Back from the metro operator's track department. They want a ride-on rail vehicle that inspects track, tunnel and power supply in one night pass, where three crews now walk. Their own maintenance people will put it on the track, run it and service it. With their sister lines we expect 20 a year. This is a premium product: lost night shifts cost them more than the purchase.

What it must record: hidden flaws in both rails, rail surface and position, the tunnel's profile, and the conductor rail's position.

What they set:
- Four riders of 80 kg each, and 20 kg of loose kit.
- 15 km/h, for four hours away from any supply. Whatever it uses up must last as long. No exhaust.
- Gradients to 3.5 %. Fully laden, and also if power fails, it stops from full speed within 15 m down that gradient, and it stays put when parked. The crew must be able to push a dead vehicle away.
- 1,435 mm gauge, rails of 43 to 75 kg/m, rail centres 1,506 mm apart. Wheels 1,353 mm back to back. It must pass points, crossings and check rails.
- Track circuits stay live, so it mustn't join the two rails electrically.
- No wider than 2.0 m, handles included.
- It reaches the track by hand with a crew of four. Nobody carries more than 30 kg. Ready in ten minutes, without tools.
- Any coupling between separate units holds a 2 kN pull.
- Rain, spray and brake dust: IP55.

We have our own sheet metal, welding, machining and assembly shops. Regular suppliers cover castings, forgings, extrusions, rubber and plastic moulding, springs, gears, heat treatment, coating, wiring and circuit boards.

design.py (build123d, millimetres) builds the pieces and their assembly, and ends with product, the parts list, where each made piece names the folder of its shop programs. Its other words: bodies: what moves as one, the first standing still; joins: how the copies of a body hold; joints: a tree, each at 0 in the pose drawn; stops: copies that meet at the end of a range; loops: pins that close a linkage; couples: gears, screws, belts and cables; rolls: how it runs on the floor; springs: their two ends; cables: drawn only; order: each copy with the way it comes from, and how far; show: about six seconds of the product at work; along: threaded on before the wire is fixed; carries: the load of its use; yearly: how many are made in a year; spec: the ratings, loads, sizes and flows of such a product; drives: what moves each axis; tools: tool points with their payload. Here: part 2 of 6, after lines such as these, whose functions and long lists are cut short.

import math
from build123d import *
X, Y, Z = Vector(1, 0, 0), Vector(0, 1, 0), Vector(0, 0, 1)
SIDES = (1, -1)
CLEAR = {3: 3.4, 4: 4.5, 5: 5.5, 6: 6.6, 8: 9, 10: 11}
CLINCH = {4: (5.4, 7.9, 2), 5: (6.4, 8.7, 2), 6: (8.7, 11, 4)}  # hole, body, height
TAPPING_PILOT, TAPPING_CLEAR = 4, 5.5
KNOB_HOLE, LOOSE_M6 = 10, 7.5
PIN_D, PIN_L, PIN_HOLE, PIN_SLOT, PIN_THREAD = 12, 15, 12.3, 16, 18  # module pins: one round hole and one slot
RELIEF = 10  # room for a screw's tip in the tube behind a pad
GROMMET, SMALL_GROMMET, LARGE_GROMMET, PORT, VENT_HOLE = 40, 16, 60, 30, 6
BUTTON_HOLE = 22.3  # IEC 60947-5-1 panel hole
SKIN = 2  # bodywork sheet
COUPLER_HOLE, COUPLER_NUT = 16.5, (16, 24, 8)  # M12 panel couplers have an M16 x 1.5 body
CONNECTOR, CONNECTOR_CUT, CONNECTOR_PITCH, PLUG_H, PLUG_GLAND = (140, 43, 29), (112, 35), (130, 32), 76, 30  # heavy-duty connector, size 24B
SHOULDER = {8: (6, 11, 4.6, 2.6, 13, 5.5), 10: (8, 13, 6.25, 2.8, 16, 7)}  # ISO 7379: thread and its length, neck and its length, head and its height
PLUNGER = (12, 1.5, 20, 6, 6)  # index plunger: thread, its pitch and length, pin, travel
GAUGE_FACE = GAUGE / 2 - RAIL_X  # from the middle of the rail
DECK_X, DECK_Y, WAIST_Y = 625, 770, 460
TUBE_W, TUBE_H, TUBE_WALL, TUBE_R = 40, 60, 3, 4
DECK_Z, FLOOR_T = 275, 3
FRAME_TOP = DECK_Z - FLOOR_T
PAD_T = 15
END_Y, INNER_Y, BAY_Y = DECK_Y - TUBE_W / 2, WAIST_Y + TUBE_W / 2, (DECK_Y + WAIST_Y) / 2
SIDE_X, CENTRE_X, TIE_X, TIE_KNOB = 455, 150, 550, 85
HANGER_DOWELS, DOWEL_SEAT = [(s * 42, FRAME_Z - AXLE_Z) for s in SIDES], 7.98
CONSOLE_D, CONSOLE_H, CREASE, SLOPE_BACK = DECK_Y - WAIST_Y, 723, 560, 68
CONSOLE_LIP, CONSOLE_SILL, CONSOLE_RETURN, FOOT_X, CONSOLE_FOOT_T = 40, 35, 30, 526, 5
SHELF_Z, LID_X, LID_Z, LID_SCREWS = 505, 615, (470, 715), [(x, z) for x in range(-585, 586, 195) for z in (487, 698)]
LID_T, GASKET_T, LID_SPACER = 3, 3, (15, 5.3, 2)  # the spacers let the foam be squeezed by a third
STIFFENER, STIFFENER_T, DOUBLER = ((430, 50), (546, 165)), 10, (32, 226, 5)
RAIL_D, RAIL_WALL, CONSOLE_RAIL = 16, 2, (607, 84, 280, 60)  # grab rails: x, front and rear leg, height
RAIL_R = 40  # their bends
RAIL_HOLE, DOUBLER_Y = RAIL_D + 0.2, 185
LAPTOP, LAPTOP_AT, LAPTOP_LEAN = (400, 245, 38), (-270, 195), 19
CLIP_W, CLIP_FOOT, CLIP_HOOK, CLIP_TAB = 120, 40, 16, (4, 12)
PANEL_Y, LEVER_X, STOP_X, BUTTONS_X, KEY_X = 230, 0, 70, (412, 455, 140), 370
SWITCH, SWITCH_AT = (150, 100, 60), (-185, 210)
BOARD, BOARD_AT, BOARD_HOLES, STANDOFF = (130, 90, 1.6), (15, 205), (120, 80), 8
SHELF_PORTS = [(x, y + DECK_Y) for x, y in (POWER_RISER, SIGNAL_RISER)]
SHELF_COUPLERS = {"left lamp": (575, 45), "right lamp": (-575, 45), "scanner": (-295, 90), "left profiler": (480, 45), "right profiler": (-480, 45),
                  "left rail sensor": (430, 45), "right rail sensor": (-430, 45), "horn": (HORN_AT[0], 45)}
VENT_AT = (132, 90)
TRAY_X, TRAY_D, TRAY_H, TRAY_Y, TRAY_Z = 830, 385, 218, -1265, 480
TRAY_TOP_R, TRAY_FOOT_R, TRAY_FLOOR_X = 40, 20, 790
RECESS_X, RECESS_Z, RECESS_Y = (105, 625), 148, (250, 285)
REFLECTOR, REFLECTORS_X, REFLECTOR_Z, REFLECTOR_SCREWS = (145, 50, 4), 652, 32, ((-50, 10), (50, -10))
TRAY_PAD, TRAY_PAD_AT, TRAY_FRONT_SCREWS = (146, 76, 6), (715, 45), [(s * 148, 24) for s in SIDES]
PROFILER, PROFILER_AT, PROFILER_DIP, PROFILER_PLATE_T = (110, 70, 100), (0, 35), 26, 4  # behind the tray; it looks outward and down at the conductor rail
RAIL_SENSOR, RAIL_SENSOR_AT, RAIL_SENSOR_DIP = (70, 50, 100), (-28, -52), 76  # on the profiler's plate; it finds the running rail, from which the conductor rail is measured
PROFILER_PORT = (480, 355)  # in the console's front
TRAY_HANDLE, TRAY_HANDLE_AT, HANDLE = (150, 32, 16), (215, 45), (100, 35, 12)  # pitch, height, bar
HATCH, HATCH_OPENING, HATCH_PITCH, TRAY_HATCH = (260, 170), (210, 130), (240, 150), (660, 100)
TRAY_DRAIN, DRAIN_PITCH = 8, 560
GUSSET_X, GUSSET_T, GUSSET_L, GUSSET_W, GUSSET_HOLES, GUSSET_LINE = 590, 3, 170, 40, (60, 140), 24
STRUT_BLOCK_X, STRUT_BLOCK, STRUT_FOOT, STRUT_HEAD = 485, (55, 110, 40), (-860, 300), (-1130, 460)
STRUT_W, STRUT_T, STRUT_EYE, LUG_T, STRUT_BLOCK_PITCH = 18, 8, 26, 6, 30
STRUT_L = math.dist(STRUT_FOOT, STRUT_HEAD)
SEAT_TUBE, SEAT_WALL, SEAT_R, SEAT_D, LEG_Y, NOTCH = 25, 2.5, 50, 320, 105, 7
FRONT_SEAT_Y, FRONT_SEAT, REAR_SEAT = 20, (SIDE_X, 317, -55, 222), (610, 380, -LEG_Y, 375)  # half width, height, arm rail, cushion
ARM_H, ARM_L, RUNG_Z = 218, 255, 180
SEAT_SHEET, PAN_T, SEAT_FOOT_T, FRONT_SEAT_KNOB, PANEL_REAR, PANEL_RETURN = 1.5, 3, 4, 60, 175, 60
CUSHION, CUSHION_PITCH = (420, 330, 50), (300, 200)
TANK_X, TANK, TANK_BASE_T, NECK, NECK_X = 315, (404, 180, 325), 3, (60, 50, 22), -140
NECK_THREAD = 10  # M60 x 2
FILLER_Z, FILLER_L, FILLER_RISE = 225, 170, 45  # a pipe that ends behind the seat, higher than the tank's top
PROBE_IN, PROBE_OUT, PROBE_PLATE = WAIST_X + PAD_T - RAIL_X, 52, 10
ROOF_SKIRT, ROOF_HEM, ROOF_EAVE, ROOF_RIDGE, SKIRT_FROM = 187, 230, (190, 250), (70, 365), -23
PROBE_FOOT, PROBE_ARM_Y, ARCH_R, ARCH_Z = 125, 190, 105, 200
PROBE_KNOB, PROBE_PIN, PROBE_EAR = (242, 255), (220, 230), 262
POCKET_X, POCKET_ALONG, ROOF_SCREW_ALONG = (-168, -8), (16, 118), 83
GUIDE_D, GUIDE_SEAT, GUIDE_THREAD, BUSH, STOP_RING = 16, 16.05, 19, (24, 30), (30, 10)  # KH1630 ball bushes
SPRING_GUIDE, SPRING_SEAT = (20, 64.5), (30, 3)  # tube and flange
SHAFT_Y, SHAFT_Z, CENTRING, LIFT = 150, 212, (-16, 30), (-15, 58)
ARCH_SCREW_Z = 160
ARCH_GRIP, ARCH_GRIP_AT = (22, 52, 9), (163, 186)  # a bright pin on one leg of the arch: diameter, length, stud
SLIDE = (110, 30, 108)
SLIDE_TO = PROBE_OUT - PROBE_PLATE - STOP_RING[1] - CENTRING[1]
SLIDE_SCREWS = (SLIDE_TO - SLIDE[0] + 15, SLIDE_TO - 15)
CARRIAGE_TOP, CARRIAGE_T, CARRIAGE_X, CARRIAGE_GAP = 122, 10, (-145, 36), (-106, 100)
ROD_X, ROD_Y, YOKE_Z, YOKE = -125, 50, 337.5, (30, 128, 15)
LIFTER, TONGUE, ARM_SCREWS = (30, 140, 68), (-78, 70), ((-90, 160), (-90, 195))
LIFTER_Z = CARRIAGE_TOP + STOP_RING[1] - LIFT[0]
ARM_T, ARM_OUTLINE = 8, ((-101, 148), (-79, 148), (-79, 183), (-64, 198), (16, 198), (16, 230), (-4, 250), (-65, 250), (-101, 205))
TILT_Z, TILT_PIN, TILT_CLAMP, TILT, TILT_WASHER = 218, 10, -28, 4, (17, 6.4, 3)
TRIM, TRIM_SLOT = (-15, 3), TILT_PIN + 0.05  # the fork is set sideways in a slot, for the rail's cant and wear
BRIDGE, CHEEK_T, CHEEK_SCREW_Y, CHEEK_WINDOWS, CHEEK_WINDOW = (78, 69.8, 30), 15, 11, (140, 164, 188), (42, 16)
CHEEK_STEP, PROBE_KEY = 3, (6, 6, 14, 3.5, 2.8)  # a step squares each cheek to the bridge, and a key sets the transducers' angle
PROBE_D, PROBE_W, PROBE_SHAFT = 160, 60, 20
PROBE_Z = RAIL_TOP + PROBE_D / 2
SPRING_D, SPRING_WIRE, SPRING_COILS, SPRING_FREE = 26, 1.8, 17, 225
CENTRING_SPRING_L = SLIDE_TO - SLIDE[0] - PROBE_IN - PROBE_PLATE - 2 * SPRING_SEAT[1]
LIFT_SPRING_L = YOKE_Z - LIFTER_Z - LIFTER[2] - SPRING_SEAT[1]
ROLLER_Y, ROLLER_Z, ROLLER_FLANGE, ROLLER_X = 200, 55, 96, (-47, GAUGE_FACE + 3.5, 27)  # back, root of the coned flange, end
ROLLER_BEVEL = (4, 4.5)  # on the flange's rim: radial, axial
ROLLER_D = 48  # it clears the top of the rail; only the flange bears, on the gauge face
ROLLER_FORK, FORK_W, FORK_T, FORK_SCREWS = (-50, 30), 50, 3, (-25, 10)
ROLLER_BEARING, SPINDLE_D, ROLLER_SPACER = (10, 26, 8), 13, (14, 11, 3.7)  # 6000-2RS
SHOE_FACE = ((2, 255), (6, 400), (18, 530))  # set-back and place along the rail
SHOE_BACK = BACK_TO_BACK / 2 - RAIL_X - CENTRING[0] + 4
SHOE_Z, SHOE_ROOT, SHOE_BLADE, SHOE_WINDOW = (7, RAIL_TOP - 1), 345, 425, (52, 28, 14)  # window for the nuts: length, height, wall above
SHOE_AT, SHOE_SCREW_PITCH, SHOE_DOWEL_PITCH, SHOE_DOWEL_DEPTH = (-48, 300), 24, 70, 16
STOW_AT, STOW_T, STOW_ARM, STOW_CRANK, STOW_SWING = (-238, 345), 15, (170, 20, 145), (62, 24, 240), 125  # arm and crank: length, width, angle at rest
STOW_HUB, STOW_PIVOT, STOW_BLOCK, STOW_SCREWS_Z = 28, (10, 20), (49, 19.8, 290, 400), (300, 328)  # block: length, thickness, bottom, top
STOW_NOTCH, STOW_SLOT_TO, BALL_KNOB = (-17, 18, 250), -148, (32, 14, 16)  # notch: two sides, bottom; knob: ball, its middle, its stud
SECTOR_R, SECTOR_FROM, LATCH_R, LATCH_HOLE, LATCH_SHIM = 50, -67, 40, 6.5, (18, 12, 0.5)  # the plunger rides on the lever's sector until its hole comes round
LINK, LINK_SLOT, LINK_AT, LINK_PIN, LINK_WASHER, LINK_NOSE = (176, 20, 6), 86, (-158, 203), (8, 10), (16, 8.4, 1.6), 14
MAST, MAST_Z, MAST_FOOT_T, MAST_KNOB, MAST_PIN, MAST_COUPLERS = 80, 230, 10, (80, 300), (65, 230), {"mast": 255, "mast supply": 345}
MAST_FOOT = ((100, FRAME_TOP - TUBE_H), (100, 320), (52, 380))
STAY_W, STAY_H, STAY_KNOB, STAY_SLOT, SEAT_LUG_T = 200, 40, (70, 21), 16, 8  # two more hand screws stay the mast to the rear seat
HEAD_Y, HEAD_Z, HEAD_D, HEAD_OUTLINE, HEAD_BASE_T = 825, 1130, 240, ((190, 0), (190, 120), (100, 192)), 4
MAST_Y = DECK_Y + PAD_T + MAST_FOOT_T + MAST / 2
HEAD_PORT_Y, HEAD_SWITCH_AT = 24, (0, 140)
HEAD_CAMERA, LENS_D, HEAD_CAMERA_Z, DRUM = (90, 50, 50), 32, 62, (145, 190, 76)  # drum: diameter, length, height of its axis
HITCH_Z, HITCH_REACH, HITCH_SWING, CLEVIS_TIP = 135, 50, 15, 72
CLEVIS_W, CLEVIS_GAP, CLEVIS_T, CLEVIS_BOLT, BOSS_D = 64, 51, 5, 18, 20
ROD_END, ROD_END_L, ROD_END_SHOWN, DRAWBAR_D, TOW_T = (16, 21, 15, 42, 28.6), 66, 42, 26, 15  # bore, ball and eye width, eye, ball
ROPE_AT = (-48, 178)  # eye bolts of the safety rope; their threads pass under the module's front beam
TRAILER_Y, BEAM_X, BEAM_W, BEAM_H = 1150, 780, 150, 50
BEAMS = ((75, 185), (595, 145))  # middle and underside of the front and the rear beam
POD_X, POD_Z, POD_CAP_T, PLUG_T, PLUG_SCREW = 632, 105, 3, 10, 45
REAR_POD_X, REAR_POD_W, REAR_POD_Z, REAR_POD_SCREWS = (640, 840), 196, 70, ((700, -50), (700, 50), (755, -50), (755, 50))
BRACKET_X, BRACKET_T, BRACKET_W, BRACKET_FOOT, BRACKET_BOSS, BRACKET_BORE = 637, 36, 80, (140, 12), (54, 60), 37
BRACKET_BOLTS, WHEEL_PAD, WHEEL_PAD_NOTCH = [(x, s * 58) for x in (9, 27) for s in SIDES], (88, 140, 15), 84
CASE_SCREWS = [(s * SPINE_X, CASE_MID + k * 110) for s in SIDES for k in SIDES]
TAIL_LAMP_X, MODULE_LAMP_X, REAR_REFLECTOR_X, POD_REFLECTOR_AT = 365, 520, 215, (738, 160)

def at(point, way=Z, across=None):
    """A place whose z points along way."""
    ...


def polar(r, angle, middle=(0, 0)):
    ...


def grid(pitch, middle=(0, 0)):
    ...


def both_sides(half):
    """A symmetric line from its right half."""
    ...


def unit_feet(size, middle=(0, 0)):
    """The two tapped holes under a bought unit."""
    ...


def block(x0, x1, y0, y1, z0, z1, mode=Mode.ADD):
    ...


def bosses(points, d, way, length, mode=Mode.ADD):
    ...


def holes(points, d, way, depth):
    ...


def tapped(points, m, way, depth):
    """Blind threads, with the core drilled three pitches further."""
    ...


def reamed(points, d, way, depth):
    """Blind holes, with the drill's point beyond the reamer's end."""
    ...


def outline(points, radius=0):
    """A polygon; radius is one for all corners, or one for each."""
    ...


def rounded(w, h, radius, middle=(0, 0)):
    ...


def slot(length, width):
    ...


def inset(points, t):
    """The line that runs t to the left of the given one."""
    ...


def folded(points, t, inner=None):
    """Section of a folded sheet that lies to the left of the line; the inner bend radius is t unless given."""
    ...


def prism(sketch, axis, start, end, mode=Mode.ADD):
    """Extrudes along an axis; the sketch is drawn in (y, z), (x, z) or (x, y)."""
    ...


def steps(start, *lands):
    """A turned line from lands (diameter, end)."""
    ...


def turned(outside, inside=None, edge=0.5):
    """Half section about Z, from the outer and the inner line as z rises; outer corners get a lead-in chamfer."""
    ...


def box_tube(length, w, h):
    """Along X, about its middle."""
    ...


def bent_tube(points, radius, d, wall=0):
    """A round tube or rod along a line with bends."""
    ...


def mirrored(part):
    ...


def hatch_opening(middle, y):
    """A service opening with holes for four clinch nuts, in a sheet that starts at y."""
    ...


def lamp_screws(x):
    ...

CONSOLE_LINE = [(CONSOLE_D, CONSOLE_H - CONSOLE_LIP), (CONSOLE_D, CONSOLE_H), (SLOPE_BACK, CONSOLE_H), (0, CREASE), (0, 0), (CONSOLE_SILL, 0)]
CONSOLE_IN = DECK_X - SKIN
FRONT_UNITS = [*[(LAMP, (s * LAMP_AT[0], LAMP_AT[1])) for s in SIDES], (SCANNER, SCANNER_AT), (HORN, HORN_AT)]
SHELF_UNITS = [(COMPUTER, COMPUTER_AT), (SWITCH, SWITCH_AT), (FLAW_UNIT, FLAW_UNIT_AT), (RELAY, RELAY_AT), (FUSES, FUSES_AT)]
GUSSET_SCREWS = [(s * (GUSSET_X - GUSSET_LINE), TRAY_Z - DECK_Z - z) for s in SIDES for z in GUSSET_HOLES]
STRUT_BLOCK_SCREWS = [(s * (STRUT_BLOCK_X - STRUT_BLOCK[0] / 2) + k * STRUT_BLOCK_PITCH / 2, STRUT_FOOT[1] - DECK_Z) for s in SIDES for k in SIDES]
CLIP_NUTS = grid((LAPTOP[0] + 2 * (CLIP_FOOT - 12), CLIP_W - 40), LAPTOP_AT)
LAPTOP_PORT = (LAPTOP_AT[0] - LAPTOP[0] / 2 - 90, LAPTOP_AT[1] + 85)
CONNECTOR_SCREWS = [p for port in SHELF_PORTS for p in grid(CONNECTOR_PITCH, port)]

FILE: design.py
PROFILER_PORTS = [(s * PROFILER_PORT[0], PROFILER_PORT[1]) for s in SIDES]


def make_console_shell():
    front = lambda points: [(x, 0, z) for x, z in points]
    with BuildPart() as shell:
        prism(folded(CONSOLE_LINE, SKIN), "X", -CONSOLE_IN, CONSOLE_IN)
        for s in SIDES:
            block(s * (FOOT_X - 1), s * DECK_X, 0, CONSOLE_SILL, 0, CONSOLE_FOOT_T, Mode.SUBTRACT)
        holes(front([p for size, middle in FRONT_UNITS for p in unit_feet(size, middle)]), CLEAR[5], Y, SKIN)
        holes(front([middle for _, middle in FRONT_UNITS]), SMALL_GROMMET, Y, SKIN)
        holes(front(GUSSET_SCREWS + STRUT_BLOCK_SCREWS), LOOSE_M6, Y, SKIN)
        holes(front(PROFILER_PORTS), GROMMET, Y, SKIN)
        holes([(x, PANEL_Y, CONSOLE_H) for x in (LEVER_X, STOP_X, KEY_X, *BUTTONS_X)], BUTTON_HOLE, -Z, SKIN)
        holes([(*p, CONSOLE_H) for p in CLIP_NUTS], CLINCH[5][0], -Z, SKIN)
        holes([(*LAPTOP_PORT, CONSOLE_H)], COUPLER_HOLE, -Z, SKIN)
        holes([(s * CONSOLE_RAIL[0], y, CONSOLE_H) for s in SIDES for y in CONSOLE_RAIL[1:3]], RAIL_HOLE, -Z, SKIN)
        holes([(x, CONSOLE_D, z) for x, z in LID_SCREWS if z > SHELF_Z], CLINCH[5][0], -Y, SKIN)
    return shell.part


def make_left_console_side():
    top = CONSOLE_H - CONSOLE_LIP
    with BuildPart() as side:  # the relief above the fold is drawn open and welded shut
        prism(outline([(0, 0), (CONSOLE_D - 3 * SKIN, 0), (CONSOLE_D - 3 * SKIN, top + 1), (CONSOLE_D, top + 1), *CONSOLE_LINE[1:4]], [0, 0, 0, 0, *[2 * SKIN] * 3]), "X", -SKIN, 0)
        prism(folded([(0, CONSOLE_D - 4 * SKIN), (0, CONSOLE_D), (-CONSOLE_RETURN, CONSOLE_D)], SKIN), "Z", 0, top)
    return side.part


def make_right_console_side():
    return mirrored(make_left_console_side())


def make_console_stiffener():
    """Takes the pull of a tray gusset and the push of a strut."""
    (x0, z0), (x1, z1) = STIFFENER
    with BuildPart() as plate:
        prism(outline([(x0, CONSOLE_FOOT_T), (CONSOLE_IN, CONSOLE_FOOT_T), (CONSOLE_IN, z1), (x1, z1), (x0, z0)], 3), "Y", -STIFFENER_T / 2, STIFFENER_T / 2)
        for points, d in ((GUSSET_SCREWS, 6), (STRUT_BLOCK_SCREWS, CLEAR[6])):
            holes([(x, -STIFFENER_T / 2, z) for x, z in points if x > 0], d, Y, STIFFENER_T)
    return plate.part


def make_rail_doubler():
    with BuildPart() as bar:
        Box(*DOUBLER, align=(Align.CENTER, Align.CENTER, Align.MAX))
        holes([(0, y - DOUBLER_Y, 0) for y in CONSOLE_RAIL[1:3]], RAIL_HOLE, -Z, DOUBLER[2])
    return bar.part


def console_foot(pin_length):
    with BuildPart() as foot:
        with BuildSketch():
            add(outline([(FOOT_X - TIE_X, -CONSOLE_D / 2), (CONSOLE_IN - TIE_X, -CONSOLE_D / 2), (CONSOLE_IN - TIE_X, CONSOLE_D / 2 - 2 * SKIN), (FOOT_X - TIE_X, CONSOLE_D / 2 - 2 * SKIN)]))
            with Locations((0, TIE_KNOB), (0, -TIE_KNOB)):
                Circle(KNOB_HOLE / 2, mode=Mode.SUBTRACT)
            if pin_length > PIN_HOLE:
                SlotOverall(pin_length, PIN_HOLE, mode=Mode.SUBTRACT)
            else:
                Circle(PIN_HOLE / 2, mode=Mode.SUBTRACT)
        extrude(amount=CONSOLE_FOOT_T)
    return foot.part


def make_console_foot():
    return console_foot(PIN_HOLE)


def make_slotted_console_foot():
    return console_foot(PIN_SLOT)


def make_console_shelf():
    half, top = DECK_X - CONSOLE_RETURN, lambda points: [(*p, SHELF_Z) for p in points]
    ear = [(half + 1, CONSOLE_D - 3 * SKIN), (half + 1, CONSOLE_D - SKIN), (CONSOLE_IN, CONSOLE_D - SKIN)]
    with BuildPart() as shelf:  # the reliefs beside the fold are drawn open and welded shut
        prism(outline(both_sides([(CONSOLE_IN, SKIN), *ear[::-1]]), [0, SKIN, 0, 0, 0, 0, SKIN, 0]), "Z", SHELF_Z - SKIN, SHELF_Z)
        prism(folded([(CONSOLE_D, SHELF_Z - CONSOLE_LIP), (CONSOLE_D, SHELF_Z), (CONSOLE_D - 4 * SKIN, SHELF_Z)], SKIN), "X", -half, half)
        holes(top(p for size, middle in SHELF_UNITS for p in unit_feet(size, middle)), CLEAR[5], -Z, SKIN)
        holes(top(grid(BOARD_HOLES, BOARD_AT)), 4.2, -Z, SKIN)
        holes(top([*SHELF_COUPLERS.values(), VENT_AT]), COUPLER_HOLE, -Z, SKIN)
        holes(top(CONNECTOR_SCREWS), CLINCH[4][0], -Z, SKIN)
        for port in SHELF_PORTS:
            prism(rounded(*CONNECTOR_CUT, 2, port), "Z", SHELF_Z - SKIN, SHELF_Z, Mode.SUBTRACT)
        holes([(x, CONSOLE_D, z) for x, z in LID_SCREWS if z < SHELF_Z], CLINCH[5][0], -Y, SKIN)
    return shelf.part


def make_console_lid():
    with BuildPart() as lid:
        prism(rounded(2 * LID_X, LID_Z[1] - LID_Z[0], 6, (0, sum(LID_Z) / 2)), "Y", 0, LID_T)
        holes([(x, 0, z) for x, z in LID_SCREWS], CLEAR[6], Y, LID_T)
    return lid.part


def make_lid_gasket():
    top = CONSOLE_H - CONSOLE_LIP
    with BuildPart() as gasket:  # at its free thickness
        prism(rounded(2 * LID_X, LID_Z[1] - LID_Z[0], 6, (0, sum(LID_Z) / 2)), "Y", 0, GASKET_T)
        prism(rounded(2 * (DECK_X - CONSOLE_RETURN), top - SHELF_Z, 6, (0, (top + SHELF_Z) / 2)), "Y", 0, GASKET_T, Mode.SUBTRACT)
        holes([(x, 0, z) for x, z in LID_SCREWS], LID_SPACER[0] - 0.5, Y, GASKET_T)
    return gasket.part


def grab_rail_line():
    """Its legs pass through shell and doubler, and are welded into the doubler from below."""
    (_, front, rear, height), foot = CONSOLE_RAIL, -SKIN - DOUBLER[2]
    return [(0, 0, foot), (0, 0, height), (0, rear - front, height), (0, rear - front, foot)]


def make_grab_rail():
    return bent_tube(grab_rail_line(), RAIL_R, RAIL_D, RAIL_WALL)


def make_laptop_clip():
    with BuildPart() as clip:
        prism(folded([(-CLIP_HOOK, LAPTOP[2]), (1, LAPTOP[2]), (1, 0), (CLIP_FOOT + 2, 0)], SKIN), "Y", -CLIP_W / 2, CLIP_W / 2)
        end = LAPTOP[1] / 2 + 0.3
        prism(folded([(-CLIP_HOOK, end), (1, end), (1, -end), (-CLIP_HOOK, -end)], SKIN), "Z", *CLIP_TAB)
        holes([(x - LAPTOP_AT[0] - LAPTOP[0] / 2, y - LAPTOP_AT[1]) for x, y in CLIP_NUTS[:2]], CLEAR[5], Z, SKIN)
    return clip.part


def make_controller_board():
    with BuildPart() as board:
        with BuildSketch():
            Rectangle(*BOARD[:2])
            with Locations(*grid(BOARD_HOLES)):
                Circle(1.6, mode=Mode.SUBTRACT)
        extrude(amount=BOARD[2])
    return board.part


# ---------------------------------------------------------------- tray

TRAY_LINE = both_sides([(TRAY_FLOOR_X, 0), (TRAY_X, 0), (TRAY_X, TRAY_H)])
TRAY_NUTS = [(s * (GUSSET_X - GUSSET_LINE), -DECK_Y - GUSSET_HOLES[1] - TRAY_Y) for s in SIDES]
REFLECTOR_SHIFT = REFLECTOR[0] / 2 + 1
WHITE_SCREWS = [(s * REFLECTORS_X + REFLECTOR_SHIFT + x, REFLECTOR_Z + z) for s in SIDES for x, z in REFLECTOR_SCREWS]
PAD_SCREWS = [p for s in SIDES for p in unit_feet(TRAY_PAD, (s * TRAY_PAD_AT[0], TRAY_PAD_AT[1]))]
PROFILER_VIEW, RAIL_SENSOR_VIEW = X.rotate(Axis.Y, PROFILER_DIP), X.rotate(Axis.Y, RAIL_SENSOR_DIP)
SENSOR_SCREWS = [Vector(at_x, 0, at_z) + along * x for size, (at_x, at_z), along in ((PROFILER, PROFILER_AT, PROFILER_VIEW), (RAIL_SENSOR, RAIL_SENSOR_AT, RAIL_SENSOR_VIEW.cross(Y)))
                 for x, _ in unit_feet(size)]


def make_tray_skin():
    foot, top = TRAY_FOOT_R - SKIN, TRAY_TOP_R - SKIN
    with BuildPart() as skin:
        prism(folded(TRAY_LINE, SKIN, [foot, top, top, foot]), "Y", 0, TRAY_D)
        for s in SIDES:
            block(s * RECESS_X[0], s * RECESS_X[1], 0, RECESS_Y[1], TRAY_H - SKIN, TRAY_H, Mode.SUBTRACT)
            holes([(s * TRAY_X, TRAY_HANDLE_AT[0] + k * TRAY_HANDLE[0] / 2, TRAY_HANDLE_AT[1]) for k in SIDES], CLEAR[6], X * -s, SKIN)
    return skin.part


def tray_section():
    return outline(both_sides([(TRAY_X - SKIN, SKIN), (TRAY_X - SKIN, TRAY_H - SKIN)]), [r - SKIN for r in (TRAY_FOOT_R, TRAY_TOP_R, TRAY_TOP_R, TRAY_FOOT_R)])


def make_tray_front():
    with BuildPart() as front:
        prism(tray_section(), "Y", 0, SKIN)
        for s in SIDES:
            block(s * (RECESS_X[0] + SKIN), s * (RECESS_X[1] - SKIN), 0, SKIN, RECESS_Z, TRAY_H, Mode.SUBTRACT)
        holes([(x, 0, z) for x, z in WHITE_SCREWS + TRAY_FRONT_SCREWS], TAPPING_PILOT, Y, SKIN)
    return front.part


def make_tray_back():
    with BuildPart() as back:
        prism(tray_section(), "Y", 0, SKIN)
        for s in SIDES:
            hatch_opening((s * TRAY_HATCH[0], TRAY_HATCH[1]), 0)
    return back.part


def make_tray_floor():
    with BuildPart() as floor:
        block(-TRAY_FLOOR_X, TRAY_FLOOR_X, 0, TRAY_D, 0, SKIN)
        holes(TRAY_NUTS, CLINCH[6][0], Z, SKIN)
        holes([(k * DRAIN_PITCH, TRAY_D / 2) for k in (-1, 0, 1)], TRAY_DRAIN, Z, SKIN)
        holes(PAD_SCREWS, TAPPING_PILOT, Z, SKIN)
    return floor.part


PAN_LINE = [(SKIN, -SKIN), (RECESS_Y[0], -SKIN), (RECESS_Y[1] - 0.5, TRAY_H - RECESS_Z - 1)]


def make_tray_pan():
    """A recess of the tray, from the middle of its front edge."""
    half, rise, bend = (RECESS_X[1] - RECESS_X[0]) / 2, TRAY_H - RECESS_Z, 2 * SKIN
    with BuildPart() as pan:
        prism(folded([(-half, 2 * bend), (-half, -SKIN), (half, -SKIN), (half, 2 * bend)], SKIN), "Y", SKIN, RECESS_Y[0] - bend)
        prism(folded(PAN_LINE, SKIN), "X", -half + bend, half - bend)
        for s in SIDES:
            prism(outline([(SKIN, bend), (RECESS_Y[0] + 3, bend), (RECESS_Y[1], rise), (SKIN, rise)]), "X", s * half, s * (half - SKIN))
    return pan.part


def make_tray_rib():
    """Leads a strut's push from the floor into a recess and the two walls."""
    with BuildPart() as rib:
        block(-SKIN / 2, SKIN / 2, SKIN, TRAY_D - SKIN, SKIN, RECESS_Z - SKIN)
    return rib.part


def make_tray_lug():
    drop = TRAY_Z - STRUT_HEAD[1]
    with BuildPart() as lug:
        prism(outline(both_sides([(14, -14), (30, drop)]), [10, 0, 0, 10]), "Z", 0, LUG_T)
        holes([(0, 0)], CLEAR[8], Z, LUG_T)
    return lug.part


def make_hatch():
    with BuildPart() as hatch:
        prism(rounded(*HATCH, 8), "Z", 0, SKIN)
        holes(grid(HATCH_PITCH), CLEAR[5], Z, SKIN)
    return hatch.part


def make_profiler_plate():
    """Closes a hatch in the tray's back, and carries a profiler and a rail sensor outside."""
    t = PROFILER_PLATE_T
    with BuildPart() as plate:
        prism(rounded(*HATCH, 8), "Y", -t / 2, t / 2)
        holes([(x, -t / 2, z) for x, z in grid(HATCH_PITCH)], CLEAR[5], Y, t)
        holes([p - Y * t / 2 for p in SENSOR_SCREWS], CLEAR[5], Y, t)
    return plate.part


def make_tray_pad():
    with BuildPart() as pad:
        prism(rounded(*TRAY_PAD[:2], 5), "Z", 0, TRAY_PAD[2])
        holes(unit_feet(TRAY_PAD), TAPPING_CLEAR, Z, TRAY_PAD[2])
    return pad.part


def make_tray_gusset():
    """Its two flanges are alike, so that it serves on either side."""
    t, bend = GUSSET_T, 2 * GUSSET_T
    with BuildPart() as gusset:
        prism(outline([(bend + 3, bend), (GUSSET_L, bend), (GUSSET_L, 20), (20, GUSSET_L), (bend, GUSSET_L), (bend, bend + 3)]), "Z", 0, t)
        for axis, way, hole in (("X", Y, lambda d: (d, 0, GUSSET_LINE)), ("Y", X, lambda d: (0, d, GUSSET_LINE))):
            prism(folded([(0, GUSSET_W), (0, 0), (bend + 3, 0)], t), axis, bend + 4, GUSSET_L)
            holes([hole(d) for d in GUSSET_HOLES], LOOSE_M6, way, t)
    return gusset.part


def make_strut_block():
    w, length, h = STRUT_BLOCK
    with BuildPart() as bar:
        block(-w / 2, w / 2, -length, 0, -h / 2, h / 2)
        tapped([(s * STRUT_BLOCK_PITCH / 2, 0, 0) for s in SIDES], 6, -Y, 16)
        tapped([(w / 2, STRUT_FOOT[0] + DECK_Y, 0)], 8, -X, 20)
    return bar.part


def make_tray_strut():
    with BuildPart() as strut:
        with BuildSketch():
            Rectangle(STRUT_L, STRUT_W)
            with GridLocations(STRUT_L, 0, 2, 1):
                Circle(STRUT_EYE / 2)
                Circle(CLEAR[8] / 2, mode=Mode.SUBTRACT)
        extrude(amount=STRUT_T)
    return strut.part


# ---------------------------------------------------------------- seats and tanks

def ring_line(half):
    """The ends are welded together between two legs, where the ring is bent least."""
    # That seam is drawn as its root gap
    return [(half, -0.25, 0), (half, -SEAT_D / 2, 0), (-half, -SEAT_D / 2, 0), (-half, SEAT_D / 2, 0), (half, SEAT_D / 2, 0), (half, 0.25, 0)]


def make_front_seat_ring():
    return bent_tube(ring_line(FRONT_SEAT[0]), SEAT_R, SEAT_TUBE, SEAT_WALL)


def make_rear_seat_ring():
    return bent_tube(ring_line(REAR_SEAT[0]), SEAT_R, SEAT_TUBE, SEAT_WALL)


def notch(z):
    """The saddle in which a tube along Y lies."""
    holes([(0, -SEAT_TUBE, z)], SEAT_TUBE, Y, 2 * SEAT_TUBE)


def notched_tube(start, end, notches):
    with BuildPart() as tube:
        bosses([(0, 0, start)], SEAT_TUBE, Z, end - start)
        holes([(0, 0, start)], SEAT_TUBE - 2 * SEAT_WALL, Z, end - start)
        for z in notches:
            notch(z)
    return tube.part


def make_front_seat_leg():
    return notched_tube(SEAT_FOOT_T, FRONT_SEAT[1] - NOTCH, [FRONT_SEAT[1]])


def make_rear_seat_leg():
    return notched_tube(SEAT_FOOT_T, REAR_SEAT[1] - NOTCH, [REAR_SEAT[1]])


def make_seat_rung():
    return notched_tube(NOTCH - REAR_SEAT[0], REAR_SEAT[0] - NOTCH, [s * REAR_SEAT[0] for s in SIDES])


ARM_LINE = [(0, 0, NOTCH), (0, 0, ARM_H), (0, ARM_L, ARM_H)]


def make_arm_rail():
    with BuildPart() as rail:
        add(bent_tube(ARM_LINE, SEAT_R, SEAT_TUBE, SEAT_WALL))
        notch(0)
    return rail.part


def cushion_screws(seat):
    return [p for s in SIDES for p in grid(CUSHION_PITCH, (s * seat[3], 0))[::3]]


def seat_pan(seat):
    prism(rounded(2 * seat[0] - 32, SEAT_D + 8, 40), "Z", 0, PAN_T)
    holes(cushion_screws(seat), LOOSE_M6, Z, PAN_T)


def make_front_seat_pan():
    with BuildPart() as pan:
        seat_pan(FRONT_SEAT)
    return pan.part


def make_rear_seat_pan():
    with BuildPart() as pan:
        seat_pan(REAR_SEAT)
        holes([(0, 0)], BUTTON_HOLE, Z, PAN_T)
    return pan.part


def make_front_seat_foot():
    with BuildPart() as foot:
        prism(rounded(TUBE_W, 2 * LEG_Y + 50, 6), "Z", 0, SEAT_FOOT_T)
        holes([(0, s * FRONT_SEAT_KNOB) for s in SIDES], KNOB_HOLE, Z, SEAT_FOOT_T)
    return foot.part


def make_rear_seat_foot():
    with BuildPart() as foot:
        prism(rounded(DECK_X + 2 - FOOT_X, 2 * LEG_Y + 60, 6, ((DECK_X + 2 + FOOT_X) / 2 - TIE_X, 0)), "Z", 0, SEAT_FOOT_T)
        holes([(0, s * TIE_KNOB) for s in SIDES], KNOB_HOLE, Z, SEAT_FOOT_T)
    return foot.part


def make_seat_side():
    with BuildPart() as side:
        prism(folded([(SEAT_SHEET, -LEG_Y - 3), (SEAT_SHEET, PANEL_REAR), (-PANEL_RETURN, PANEL_REAR)], SEAT_SHEET), "Z", -REAR_SEAT[1] / 2, REAR_SEAT[1] / 2)
    return side.part


def make_tank_base():
    with BuildPart() as base:
        prism(rounded(TANK[0] + 8, CONSOLE_D - 4, 8), "Z", 0, TANK_BASE_T)
        holes([(0, y - BAY_Y) for y in (INNER_Y, END_Y)], KNOB_HOLE, Z, TANK_BASE_T)
    return base.part


def make_tank_top():
    """Top and both ends in one."""
    with BuildPart() as top:
        prism(folded(both_sides([(TANK[0] / 2, TANK_BASE_T), (TANK[0] / 2, TANK[2])]), SKIN), "Y", SKIN - TANK[1] / 2, TANK[1] / 2 - SKIN)
        holes([(NECK_X, 0, TANK[2])], NECK[1], -Z, SKIN)
    return top.part


def make_tank_wall():
    with BuildPart() as wall:
        prism(outline(both_sides([(TANK[0] / 2, TANK_BASE_T), (TANK[0] / 2, TANK[2])]), [0, 2 * SKIN, 2 * SKIN, 0]), "Y", -SKIN / 2, SKIN / 2)
    return wall.part


def make_tank_rear_wall():
    with BuildPart() as wall:
        add(make_tank_wall())
        holes([(NECK_X, -SKIN / 2, FILLER_Z)], NECK[1], Y, SKIN)
    return wall.part


def make_filler_pipe():
    """Along Z, from the middle of its mitred end."""
    with BuildPart() as pipe:
        bosses([(0, 0, -NECK[0])], NECK[0], Z, NECK[0] + FILLER_L)
        holes([(0, 0, -NECK[0])], NECK[0] - 2 * SKIN, Z, NECK[0] + FILLER_L)
        split(bisect_by=Plane.XY.rotated((0, -FILLER_RISE, 0)))
    return pipe.part


def make_tank_neck():
    d, bore, length = NECK
    with BuildPart() as neck:
        revolve(turned(steps(0, (d + 4, length - NECK_THREAD - 3), (d - 3, length - NECK_THREAD), (d, length)), steps(0, (bore, length))), Axis.Z)
    return neck.part


# ---------------------------------------------------------------- probe modules: X outward, Y along the rail

ROOF_LINE = both_sides([(ROOF_EAVE[0], ROOF_SKIRT), ROOF_EAVE, ROOF_RIDGE])
ROOF_INSIDE = inset(ROOF_LINE, SKIN)[:3]
SLOPE_UP = Vector(0, ROOF_RIDGE[0] - ROOF_EAVE[0], ROOF_RIDGE[1] - ROOF_EAVE[1]).normalized()
SLOPE_OUT = X.cross(SLOPE_UP) * -1
PLATES_X = (PROBE_IN + PROBE_PLATE / 2, PROBE_OUT - PROBE_PLATE / 2)


def flipped(v, side):
    return Vector(v.X, side * v.Y, v.Z)


def on_slope(x, along, side=1, under=0):
    return flipped(Vector(x, *ROOF_EAVE) + SLOPE_UP * along - SLOPE_OUT * under, side)


POCKET_CORNER = (on_slope(0, POCKET_ALONG[1], under=SKIN).Y, on_slope(0, POCKET_ALONG[0], under=SKIN).Z)
POCKET = (POCKET_X[1] - POCKET_X[0], on_slope(0, POCKET_ALONG[0], under=SKIN).Y - POCKET_CORNER[0], on_slope(0, POCKET_ALONG[1], under=SKIN).Z - POCKET_CORNER[1])
POCKET_HANDLE_Y = 45
STOW_BLOCK_Y = -STOW_T - STOW_PIVOT[1] + STOW_BLOCK[1] / 2

CRANK_AT = polar(STOW_CRANK[0], STOW_CRANK[2], STOW_AT)
SECTOR_STOWED = STOW_ARM[2] + SECTOR_FROM - STOW_SWING
STOW_STOPS = [polar(STOW_CRANK[1] / 2 + 4, STOW_CRANK[2] + 90, polar(30, STOW_CRANK[2], STOW_AT)),  # dowels: the crank rests on one, the stowed sector on the other
              polar(4, SECTOR_STOWED - 90, polar(30, SECTOR_STOWED, STOW_AT))]
LATCH_AT = polar(LATCH_R, 90, STOW_AT)
LATCH_DRAWN = PLUNGER[4] - LATCH_SHIM[2]


def roof_threads():
    for s in SIDES:
        tapped([on_slope(PROBE_PLATE / 2, ROOF_SCREW_ALONG, s, SKIN)], 5, flipped(SLOPE_OUT, s) * -1, 10)


def make_probe_inner_plate():
    arm, top = PROBE_ARM_Y + TUBE_W / 2, PROBE_FOOT + TUBE_H
    half = [(arm, PROBE_FOOT), (arm, top), (PROBE_EAR, FRAME_TOP - TUBE_H), (PROBE_EAR, FRAME_TOP), (ROOF_EAVE[0] + 12, FRAME_TOP), (ROOF_EAVE[0] + 12, ROOF_HEM + 15),
            (ROOF_EAVE[0] + 4, ROOF_HEM - 4), (ROOF_INSIDE[0][0], ROOF_HEM - 4), *ROOF_INSIDE[1:]]
    radii = [0, 0, 6, 6, 6, 0, 0, 0, SKIN, SKIN]
    with BuildPart() as plate:
        prism(outline(both_sides(half), radii + radii[::-1]), "X", 0, PROBE_PLATE)
        prism(rounded(200, 60, 15, (0, PROBE_FOOT + 50)), "X", 0, PROBE_PLATE, Mode.SUBTRACT)  # the probe's cable passes here
        holes([(0, s * PROBE_KNOB[0], PROBE_KNOB[1]) for s in SIDES], KNOB_HOLE, X, PROBE_PLATE)
        holes([(0, *PROBE_PIN)], PIN_HOLE, X, PROBE_PLATE)
        prism(Pos(-PROBE_PIN[0], PROBE_PIN[1]) * slot(PIN_SLOT, PIN_HOLE), "X", 0, PROBE_PLATE, Mode.SUBTRACT)
        holes([(0, s * SHAFT_Y, SHAFT_Z) for s in SIDES], GUIDE_SEAT, X, PROBE_PLATE)
        block(0, PROBE_PLATE, *STOW_NOTCH, ROOF_RIDGE[1], Mode.SUBTRACT)
        holes([(0, STOW_BLOCK_Y, z) for z in STOW_SCREWS_Z], CLEAR[6], X, PROBE_PLATE)
        roof_threads()
    return plate.part


def make_probe_arch():
    arm, top = PROBE_ARM_Y + TUBE_W / 2, PROBE_FOOT + TUBE_H
    radii = [0, 0, 0, SKIN, SKIN]
    with BuildPart() as arch:
        prism(outline(both_sides([(arm, PROBE_FOOT), (arm, top), (ROOF_INSIDE[0][0], top), *ROOF_INSIDE[1:]]), radii + radii[::-1]), "X", 0, PROBE_PLATE)
        block(0, PROBE_PLATE, -ARCH_R, ARCH_R, PROBE_FOOT, ARCH_Z, Mode.SUBTRACT)
        holes([(0, 0, ARCH_Z)], 2 * ARCH_R, X, PROBE_PLATE)
        holes([(0, s * SHAFT_Y, SHAFT_Z) for s in SIDES], CLEAR[8], X, PROBE_PLATE)
        holes([(0, s * SHAFT_Y, ARCH_SCREW_Z) for s in SIDES], 5, X, PROBE_PLATE)
        holes([(0, *ARCH_GRIP_AT)], 6, X, PROBE_PLATE)
        roof_threads()
    return arch.part


def make_probe_arm():
    with BuildPart() as arm:
        box_tube(PROBE_OUT - PROBE_IN - 2 * PROBE_PLATE, TUBE_W, TUBE_H)
        holes([(0, 0, -TUBE_H / 2)], VENT_HOLE, Z, TUBE_WALL)  # vent and drain
    return arm.part


def make_probe_roof():
    with BuildPart() as roof:
        prism(folded(ROOF_LINE, SKIN), "X", PROBE_IN, PROBE_OUT)
        block(PROBE_IN, SKIRT_FROM, -ROOF_EAVE[0], ROOF_EAVE[0], ROOF_SKIRT, ROOF_HEM, Mode.SUBTRACT)
        block(PROBE_IN, STOW_SLOT_TO, *STOW_NOTCH, ROOF_RIDGE[1], Mode.SUBTRACT)
        block(PROBE_IN, PROBE_IN + PROBE_PLATE + STOW_BLOCK[0] + 2, STOW_BLOCK_Y - STOW_BLOCK[1] / 2 - 2, *STOW_NOTCH[::2], ROOF_RIDGE[1], Mode.SUBTRACT)
        for s in SIDES:
            with Locations(at(on_slope(sum(POCKET_X) / 2, sum(POCKET_ALONG) / 2, s), flipped(SLOPE_OUT, s), X)):
                Box(POCKET[0], POCKET_ALONG[1] - POCKET_ALONG[0], 3 * SKIN, mode=Mode.SUBTRACT)
            holes([on_slope(x, ROOF_SCREW_ALONG, s) for x in PLATES_X], CLEAR[5], flipped(SLOPE_OUT, s) * -1, SKIN)
    return roof.part


def make_handle_pocket():
    """From the middle of its inner corner."""
    half, deep, high = POCKET[0] / 2, POCKET[1], POCKET[2]
    edge = lambda y: (y, high * (1 - y / deep))
    with BuildPart() as pocket:
        prism(folded([(-SKIN, high), (-SKIN, -SKIN), (deep, -SKIN)], SKIN), "X", SKIN - half, half - SKIN)
        prism(folded([(-half - SKIN, 4 * SKIN), (-half - SKIN, -SKIN), (half + SKIN, -SKIN), (half + SKIN, 4 * SKIN)], SKIN), "Z", 2 * SKIN, edge(4 * SKIN)[1])
        for s in SIDES:
            prism(outline([(3 * SKIN, 2 * SKIN), (deep * (1 - 2 * SKIN / high), 2 * SKIN), edge(4 * SKIN), (3 * SKIN, edge(4 * SKIN)[1])]), "X", s * half, s * (half + SKIN))
        holes([(s * HANDLE[0] / 2, POCKET_HANDLE_Y) for s in SIDES], CLEAR[6], -Z, SKIN)
    return pocket.part


def guide(length, both_ends):
    with BuildPart() as shaft:
        revolve(turned(steps(0, (GUIDE_D, length))), Axis.Z)
        tapped([(0, 0, 0)], 8, Z, GUIDE_THREAD)
        if both_ends:
            tapped([(0, 0, length)], 8, -Z, GUIDE_THREAD)
    return shaft.part


def make_centring_shaft():
    return guide(PROBE_OUT - PROBE_PLATE - PROBE_IN, False)


def make_lift_rod():
    return guide(YOKE_Z - CARRIAGE_TOP, True)


def make_spring_guide():
    """Seats a spring and keeps it straight; its end is a stop."""
    with BuildPart() as tube:
        revolve(turned(steps(0, SPRING_SEAT, SPRING_GUIDE), steps(0, (GUIDE_D + 0.5, SPRING_GUIDE[1])), edge=0), Axis.Z)
    return tube.part


def make_stop_ring():
    with BuildPart() as ring:
        bosses([(0, 0)], STOP_RING[0], Z, STOP_RING[1])
        holes([(0, 0)], GUIDE_D - 0.5, Z, STOP_RING[1])
    return ring.part


def coil_spring(length):
    with BuildPart() as spring:
        bosses([(0, 0)], SPRING_D, Z, length)
        holes([(0, 0)], SPRING_D - 2 * SPRING_WIRE, Z, length)
    return spring.part


def make_centring_spring():
    return coil_spring(CENTRING_SPRING_L)


def make_lift_spring():
    return coil_spring(LIFT_SPRING_L)


SHOE_SCREWS, SHOE_DOWELS = ([(SHOE_AT[0], SHOE_AT[1] + s * pitch / 2) for s in SIDES] for pitch in (SHOE_SCREW_PITCH, SHOE_DOWEL_PITCH))


def make_carriage_plate():
    (x0, x1), (gap_x, gap_y), end = CARRIAGE_X, CARRIAGE_GAP, ROLLER_Y + FORK_W / 2
    half = [(gap_x, gap_y), (x1, gap_y), (x1, end), (GAUGE_FACE, end), (GAUGE_FACE, SHOE_ROOT + 2), (SHOE_BACK - 4, SHOE_ROOT + 2), (x0, gap_y)]
    with BuildPart() as plate:
        prism(outline([*half, *[(x, -y) for x, y in half[::-1]]], 8), "Z", -CARRIAGE_T, 0)
        for points, d in (([(ROD_X, ROD_Y), *SHOE_SCREWS], CLEAR[8]), ([(x, SHAFT_Y) for x in SLIDE_SCREWS], CLEAR[6]), ([(x, ROLLER_Y) for x in FORK_SCREWS], 6), (SHOE_DOWELS, DOWEL_SEAT)):
            holes([(x, s * y) for s in SIDES for x, y in points], d, -Z, CARRIAGE_T)
    return plate.part


def make_left_guide_shoe():
    """Its blade runs in the flangeway, inside the gauge face, and is the weak link if it strikes anything."""
    top, (low, high), (length, h, wall), start, tip = CARRIAGE_TOP - CARRIAGE_T, SHOE_Z, SHOE_WINDOW, SHOE_FACE[0][1], SHOE_FACE[-1][1]
    with BuildPart() as shoe:
        prism(outline([(start, low), (tip, low), (tip, high), (SHOE_BLADE, high), (SHOE_ROOT, top), (start, top)], [0, 0, 0, 20, 0, 0]), "X", SHOE_BACK, GAUGE_FACE)
        prism(outline([(SHOE_BACK, start), *[(GAUGE_FACE - back, y) for back, y in SHOE_FACE], (SHOE_BACK, tip)]), "Z", low, top, Mode.INTERSECT)
        prism(rounded(length, h, 5.5, (SHOE_AT[1], top - wall - h / 2)), "X", SHOE_BACK, GAUGE_FACE, Mode.SUBTRACT)
        holes([(*p, top) for p in SHOE_SCREWS], CLEAR[8], -Z, wall)
        reamed([(*p, top) for p in SHOE_DOWELS], 8, -Z, SHOE_DOWEL_DEPTH)
    return shoe.part


def make_right_guide_shoe():
    return mirrored(make_left_guide_shoe())


def make_slide_block():
    length, w, h = SLIDE
    with BuildPart() as slide:
        block(-length / 2, length / 2, -w / 2, w / 2, 0, h)
        prism(rounded(length - 24, 46, 10, (0, 47)), "Y", -w / 2, w / 2, Mode.SUBTRACT)
        holes([(-length / 2, 0, SHAFT_Z - CARRIAGE_TOP)], BUSH[0], X, length)
        tapped([(x - SLIDE_TO + length / 2, 0, 0) for x in SLIDE_SCREWS], 6, Z, 13)
    return slide.part


def make_rod_yoke():
    with BuildPart() as yoke:
        Box(*YOKE, align=(Align.CENTER, Align.CENTER, Align.MIN))
        holes([(0, s * ROD_Y) for s in SIDES], CLEAR[8], Z, YOKE[2])
    return yoke.part


def make_stow_block():
    """Carries the stow lever, its two stops and its latch."""
    (length, t, low, high), x0 = STOW_BLOCK, PROBE_IN + PROBE_PLATE
    with BuildPart() as bar:
        block(x0, x0 + length, -t / 2, t / 2, low, high)
        for points, d in (([STOW_AT], STOW_PIVOT[0] + 0.1), (STOW_STOPS, DOWEL_SEAT), ([LATCH_AT], PLUNGER[0])):
            holes([(x, -t / 2, z) for x, z in points], d, Y, t)
        tapped([(x0, 0, z) for z in STOW_SCREWS_Z], 6, X, 17)
    return bar.part


def make_stow_lever():
    """About its pivot, with its arm along X."""
    (arm, arm_w, arm_angle), (crank, crank_w, crank_angle) = STOW_ARM, STOW_CRANK
    with BuildPart() as lever:
        with BuildSketch():
            Circle(SECTOR_R)
            add(outline([(0, 0), *[polar(2 * SECTOR_R, angle) for angle in (SECTOR_FROM, 0, crank_angle - arm_angle)]]), mode=Mode.INTERSECT)
            Circle(STOW_HUB / 2)
            Rectangle(arm, arm_w, align=(Align.MIN, Align.CENTER))
            SlotCenterPoint(polar(crank / 2, crank_angle - arm_angle), (0, 0), crank_w)
        extrude(amount=STOW_T)
        holes([(0, 0)], SHOULDER[STOW_PIVOT[0]][0], Z, STOW_T)
        holes([polar(crank, crank_angle - arm_angle)], SHOULDER[LINK_PIN[0]][0], Z, STOW_T)
        holes([polar(LATCH_R, 90 + STOW_SWING - arm_angle)], LATCH_HOLE, Z, STOW_T)
        tapped([(arm, 0, STOW_T / 2)], 8, -X, BALL_KNOB[2] + 2)
    return lever.part


def make_stow_link():
    """From its eye. The crank's pin idles in the slot while the probe follows the rail."""
    (length, w, t), bore = LINK, LINK_PIN[0] + 0.2
    with BuildPart() as link:
        with BuildSketch():
            SlotCenterPoint((length / 2, 0), (0, 0), w)
            Circle(bore / 2, mode=Mode.SUBTRACT)
            SlotCenterPoint((length - LINK_SLOT / 2, 0), (length, 0), bore, mode=Mode.SUBTRACT)
        extrude(amount=t)
    return link.part


def make_lift_block():
    (t, w, h), nose = LIFTER, LINK_AT[0] - ROD_X - LINK[1] / 2
    half = [(-t / 2, w / 2), (t / 2, w / 2), (t / 2, TONGUE[1] / 2), (TONGUE[0] - ROD_X, TONGUE[1] / 2)]
    with BuildPart() as lifter:
        prism(outline([*half, *[(x, -y) for x, y in half[::-1]], (-t / 2, -LINK_NOSE), (nose, -LINK_NOSE), (nose, 0), (-t / 2, 0)], [5, 3, 8.5, 2, 2, 8.5, 3, 5, 8.5, 2, 2, 8.5]), "Z", 0, h)
        holes([(0, s * ROD_Y) for s in SIDES], BUSH[0], Z, h)
        for s in SIDES:
            tapped([(x - ROD_X, s * TONGUE[1] / 2, z - LIFTER_Z) for x, z in ARM_SCREWS], 6, Y * -s, 14)
        holes([(LINK_AT[0] - ROD_X, 0, LINK_AT[1] - LIFTER_Z)], SHOULDER[LINK_PIN[0]][0], -Y, LINK_NOSE)
    return lifter.part


def make_lift_arm():
    """The tilt pin and the clamp screw share one slot."""
    inner, outer = TILT_CLAMP + TRIM[0] - 3, TRIM[1] + TRIM_SLOT / 2
    with BuildPart() as arm:
        prism(outline(ARM_OUTLINE, [6, 6, 10, 10, *[6] * 5]), "Y", -ARM_T / 2, ARM_T / 2)
        prism(Pos((inner + outer) / 2, TILT_Z) * slot(outer - inner, TRIM_SLOT), "Y", -ARM_T / 2, ARM_T / 2, Mode.SUBTRACT)
        holes([(x, -ARM_T / 2, z) for x, z in ARM_SCREWS], CLEAR[6], Y, ARM_T)
    return arm.part


def make_fork_bridge():
    with BuildPart() as bridge:
        Box(BRIDGE[0] + 2 * CHEEK_STEP, *BRIDGE[1:])
        holes([(0, -BRIDGE[1] / 2, 0)], TILT_PIN - 0.02, Y, BRIDGE[1])
        for s in SIDES:
            tapped([(TILT_CLAMP, s * BRIDGE[1] / 2, 0)], 6, Y * -s, 12)
            tapped([(s * (BRIDGE[0] / 2 + CHEEK_STEP), k * CHEEK_SCREW_Y, 0) for k in SIDES], 6, X * -s, 16)
    return bridge.part


def make_fork_cheek():
    """From the probe's axle."""
    top = TILT_Z + BRIDGE[2] / 2 - PROBE_Z
    with BuildPart() as cheek:
        prism(outline(both_sides([(BRIDGE[1] / 2, -26), (BRIDGE[1] / 2, top)]), [16, 5, 5, 16]), "Z", 0, CHEEK_T)
        for z in CHEEK_WINDOWS:
            prism(rounded(*CHEEK_WINDOW, 5, (0, z - PROBE_Z)), "Z", 0, CHEEK_T, Mode.SUBTRACT)
        block(-BRIDGE[1] / 2, BRIDGE[1] / 2, top - BRIDGE[2], top, 0, CHEEK_STEP, Mode.SUBTRACT)
        holes([(0, 0)], PROBE_SHAFT + 0.05, Z, CHEEK_T)
        block(-PROBE_KEY[0] / 2, PROBE_KEY[0] / 2, 0, PROBE_SHAFT / 2 + PROBE_KEY[4], 0, CHEEK_T, Mode.SUBTRACT)
        with Locations(*[(s * CHEEK_SCREW_Y, TILT_Z - PROBE_Z, CHEEK_T) for s in SIDES]):
            CounterBoreHole(CLEAR[6] / 2, 5.5, 6.5)
    return cheek.part


def make_roller_fork():
    x0, x1, top = ROLLER_FORK[0] - FORK_T, ROLLER_FORK[1] + FORK_T, CARRIAGE_TOP - CARRIAGE_T - ROLLER_Z
    with BuildPart() as fork:
        prism(folded([(x1, -16), (x1, top), (x0, top), (x0, -16)], FORK_T), "Y", -FORK_W / 2, FORK_W / 2)
        holes([(x0, 0, 0)], CLEAR[6], X, x1 - x0)
        holes([(x, 0, top) for x in FORK_SCREWS], CLEAR[6], -Z, FORK_T)
    return fork.part


ROLLER_BEARINGS_AT = (ROLLER_X[0] + 1, ROLLER_X[2] - 1 - ROLLER_BEARING[2])


def make_guide_roller():
    """With a press seat for a bearing in each end."""
    (back, root, face), rim, (_, outer, w) = ROLLER_X, ROLLER_FLANGE / 2, ROLLER_BEARING
    flange = [(rim, back), (rim, GAUGE_FACE - ROLLER_BEVEL[1]), (rim - ROLLER_BEVEL[0], GAUGE_FACE)]
    with BuildPart() as roller:
        revolve(turned([*flange, *steps(root, (ROLLER_D, face))], steps(back, (outer - 0.16, ROLLER_BEARINGS_AT[0] + w), (outer - 5, ROLLER_BEARINGS_AT[1]), (outer - 0.16, face))), Axis.Z)
    return roller.part


def make_roller_spindle():
    seat = ROLLER_BEARING[0] - 0.01
    with BuildPart() as spindle:
        revolve(turned(steps(ROLLER_FORK[0], (seat, ROLLER_BEARINGS_AT[0] + ROLLER_BEARING[2]), (SPINDLE_D, ROLLER_BEARINGS_AT[1]), (seat, ROLLER_FORK[1])), edge=0.3), Axis.Z)
        for z, way in zip(ROLLER_FORK, (Z, -Z)):
            tapped([(0, 0, z)], 6, way, 11)
    return spindle.part


def make_roller_spacer():
    outside, bore, length = ROLLER_SPACER
    with BuildPart() as ring:
        bosses([(0, 0)], outside, Z, length)
        holes([(0, 0)], bore, Z, length)
    return ring.part


# ---------------------------------------------------------------- mast and tunnel head

HEAD_LINE = both_sides(HEAD_OUTLINE)
HEAD_SLOPE = (Vector(HEAD_OUTLINE[2][0], 0, HEAD_OUTLINE[2][1]) - Vector(HEAD_OUTLINE[1][0], 0, HEAD_OUTLINE[1][1]))
HEAD_FACETS = [(Vector(s * p.X, HEAD_D / 2, p.Z), Vector(s * n.X, 0, n.Z)) for s in SIDES for p, n in (
    (Vector(HEAD_OUTLINE[0][0], 0, HEAD_CAMERA_Z), X), (Vector(HEAD_OUTLINE[1][0], 0, HEAD_OUTLINE[1][1]) + HEAD_SLOPE / 2, Y.cross(HEAD_SLOPE).normalized()))]
HEAD_TOP = HEAD_OUTLINE[-1][1]
DRUM_FOOT = (DRUM[1] - 30, 70)


def make_mast_foot():
    with BuildPart() as foot:
        with BuildSketch(Plane.XZ):
            add(outline(both_sides(MAST_FOOT), 8))
            with Locations(*[(s * MAST_KNOB[0], MAST_KNOB[1]) for s in SIDES]):
                Circle(KNOB_HOLE / 2, mode=Mode.SUBTRACT)
            with Locations(MAST_PIN):
                Circle(PIN_HOLE / 2, mode=Mode.SUBTRACT)
            with Locations((-MAST_PIN[0], MAST_PIN[1])):
                SlotOverall(PIN_SLOT, PIN_HOLE, mode=Mode.SUBTRACT)
        extrude(amount=-MAST_FOOT_T)
    return foot.part


def make_mast_post():
    length = HEAD_Z - HEAD_BASE_T - MAST_Z
    with BuildPart() as post:
        box_tube(length, MAST, MAST)
        holes([(z - MAST_Z - length / 2, 0, MAST / 2) for z in MAST_COUPLERS.values()], COUPLER_HOLE, -Z, TUBE_WALL)
    return post.part


REAR_PAN_TOP = DECK_Z + REAR_SEAT[1] + SEAT_TUBE / 2 + PAN_T
STAY_Y = MAST_Y - MAST / 2 - PAD_T


def make_seat_lug():
    """Stands on the rear seat's pan, for the mast's stay."""
    with BuildPart() as lug:
        prism(outline(both_sides([(STAY_W / 2, 0), (STAY_W / 2, STAY_H)]), [0, 12, 12, 0]), "Y", -SEAT_LUG_T, 0)
        holes([(s * STAY_KNOB[0], 0, STAY_KNOB[1]) for s in SIDES], 8, -Y, SEAT_LUG_T)
    return lug.part


def make_mast_stay():
    with BuildPart() as stay:
        with BuildSketch(Plane.XZ):
            add(rounded(STAY_W, STAY_H, 12))
            with Locations(*[(s * STAY_KNOB[0], 0) for s in SIDES]):
                SlotOverall(STAY_SLOT, KNOB_HOLE, rotation=90, mode=Mode.SUBTRACT)
        extrude(amount=-PAD_T)
    return stay.part


def make_head_base():
    front = MAST_Y - MAST / 2 - HEAD_Y - 6
    with BuildPart() as base:
        prism(outline(both_sides([(MAST / 2 + 6, front), (MAST / 2 + 25, 0), (HEAD_OUTLINE[0][0], 0), (HEAD_OUTLINE[0][0], HEAD_D)])), "Z", -HEAD_BASE_T, 0)
        holes([(0, HEAD_PORT_Y)], PORT, -Z, HEAD_BASE_T)
        holes(unit_feet(SWITCH, HEAD_SWITCH_AT), CLEAR[5], -Z, HEAD_BASE_T)
    return base.part


def make_head_shell():
    with BuildPart() as shell:
        prism(folded(HEAD_LINE, SKIN), "Y", 0, HEAD_D)
        for p, out in HEAD_FACETS:
            holes([p], LENS_D + 1, -out, SKIN)
            holes([p + Y * x for x, _ in unit_feet(HEAD_CAMERA)], CLEAR[5], -out, SKIN)
        holes([(0, HEAD_D / 2 + x, HEAD_TOP) for x, _ in unit_feet(DRUM_FOOT)], CLEAR[5], -Z, SKIN)
        holes([(0, HEAD_D / 2, HEAD_TOP)], SMALL_GROMMET, -Z, SKIN)
    return shell.part


def head_wall():
    prism(outline(inset(HEAD_LINE, SKIN), [0, *[SKIN] * 4, 0]), "Y", 0, SKIN)


def make_head_front():
    with BuildPart() as front:
        head_wall()
    return front.part


HEAD_HATCH = (0, 88)


def make_head_back():
    with BuildPart() as back:
        head_wall()
        hatch_opening(HEAD_HATCH, 0)
    return back.part


# ---------------------------------------------------------------- hitch and rear measuring module

HITCH_Y = (DECK_Y + PAD_T + HITCH_REACH, TRAILER_Y - TOW_T - HITCH_REACH)
DRAWBAR_L = HITCH_Y[1] - HITCH_Y[0] - 2 * ROD_END_SHOWN
BOSS_L = (CLEVIS_GAP - ROD_END[1]) / 2 - 0.75


def make_clevis():
    half = CLEVIS_GAP / 2 + CLEVIS_T
    with BuildPart() as clevis:
        prism(folded([(CLEVIS_TIP, half), (0, half), (0, -half), (CLEVIS_TIP, -half)], CLEVIS_T, [1.5 * CLEVIS_T] * 2), "X", -CLEVIS_W / 2, CLEVIS_W / 2)
        holes([(0, HITCH_REACH, -half)], ROD_END[0] + 0.2, Z, 2 * half)
        holes([(s * CLEVIS_BOLT, 0, 0) for s in SIDES], CLEAR[8], Y, CLEVIS_T)
    return clevis.part


def make_clevis_boss():
    with BuildPart() as boss:
        bosses([(0, 0)], BOSS_D, Z, BOSS_L)
        holes([(0, 0)], ROD_END[0] + 0.2, Z, BOSS_L)
    return boss.part


def make_drawbar():
    with BuildPart() as bar:
        revolve(turned(steps(0, (DRAWBAR_D, DRAWBAR_L)), edge=1), Axis.Z)
        tapped([(0, 0, 0)], 16, Z, 30)
        tapped([(0, 0, DRAWBAR_L)], 16, -Z, 30)
    return bar.part


def make_tow_plate():
    with BuildPart() as plate:
        prism(outline(both_sides([(CLEVIS_W / 2 + 22, HITCH_Z - 30), (CLEVIS_W + 10, BEAMS[0][1] + BEAM_H - 6)]), 8), "Y", -TOW_T, 0)
        holes([(s * CLEVIS_BOLT, 0, HITCH_Z) for s in SIDES], 8, -Y, TOW_T)
        holes([(ROPE_AT[0], 0, ROPE_AT[1])], 10, -Y, TOW_T)
    return plate.part


def beam():
    box_tube(2 * (BEAM_X - PLUG_T), BEAM_W, BEAM_H)
    holes([(s * (BRACKET_X + x), y, -BEAM_H / 2) for s in SIDES for x, y in BRACKET_BOLTS], RELIEF, Z, TUBE_WALL)


def make_front_beam():
    with BuildPart() as tube:
        beam()
    return tube.part


def make_rear_beam():
    with BuildPart() as tube:
        beam()
        holes([(s * x, y, BEAM_H / 2) for s in SIDES for x, y in REAR_POD_SCREWS], TAPPING_PILOT, -Z, TUBE_WALL)
        holes([(x, BEAM_W / 2, 0) for x in lamp_screws(MODULE_LAMP_X)], TAPPING_PILOT, -Y, TUBE_WALL)
    return tube.part


SPINE_L = BEAMS[1][0] - BEAM_W / 2


def make_spine():
    with BuildPart() as tube:
        box_tube(SPINE_L, TUBE_H, TUBE_W)
        holes([(y - SPINE_L / 2, 0, TUBE_W / 2) for _, y in CASE_SCREWS[:2]], CLINCH[6][1] + 3, -Z, TUBE_WALL)
    return tube.part


def make_beam_end():
    with BuildPart() as plug:
        Box(BEAM_W, BEAM_H, PLUG_T, align=(Align.CENTER, Align.CENTER, Align.MAX))
        holes([(s * PLUG_SCREW, 0) for s in SIDES], 5, -Z, PLUG_T)
    return plug.part
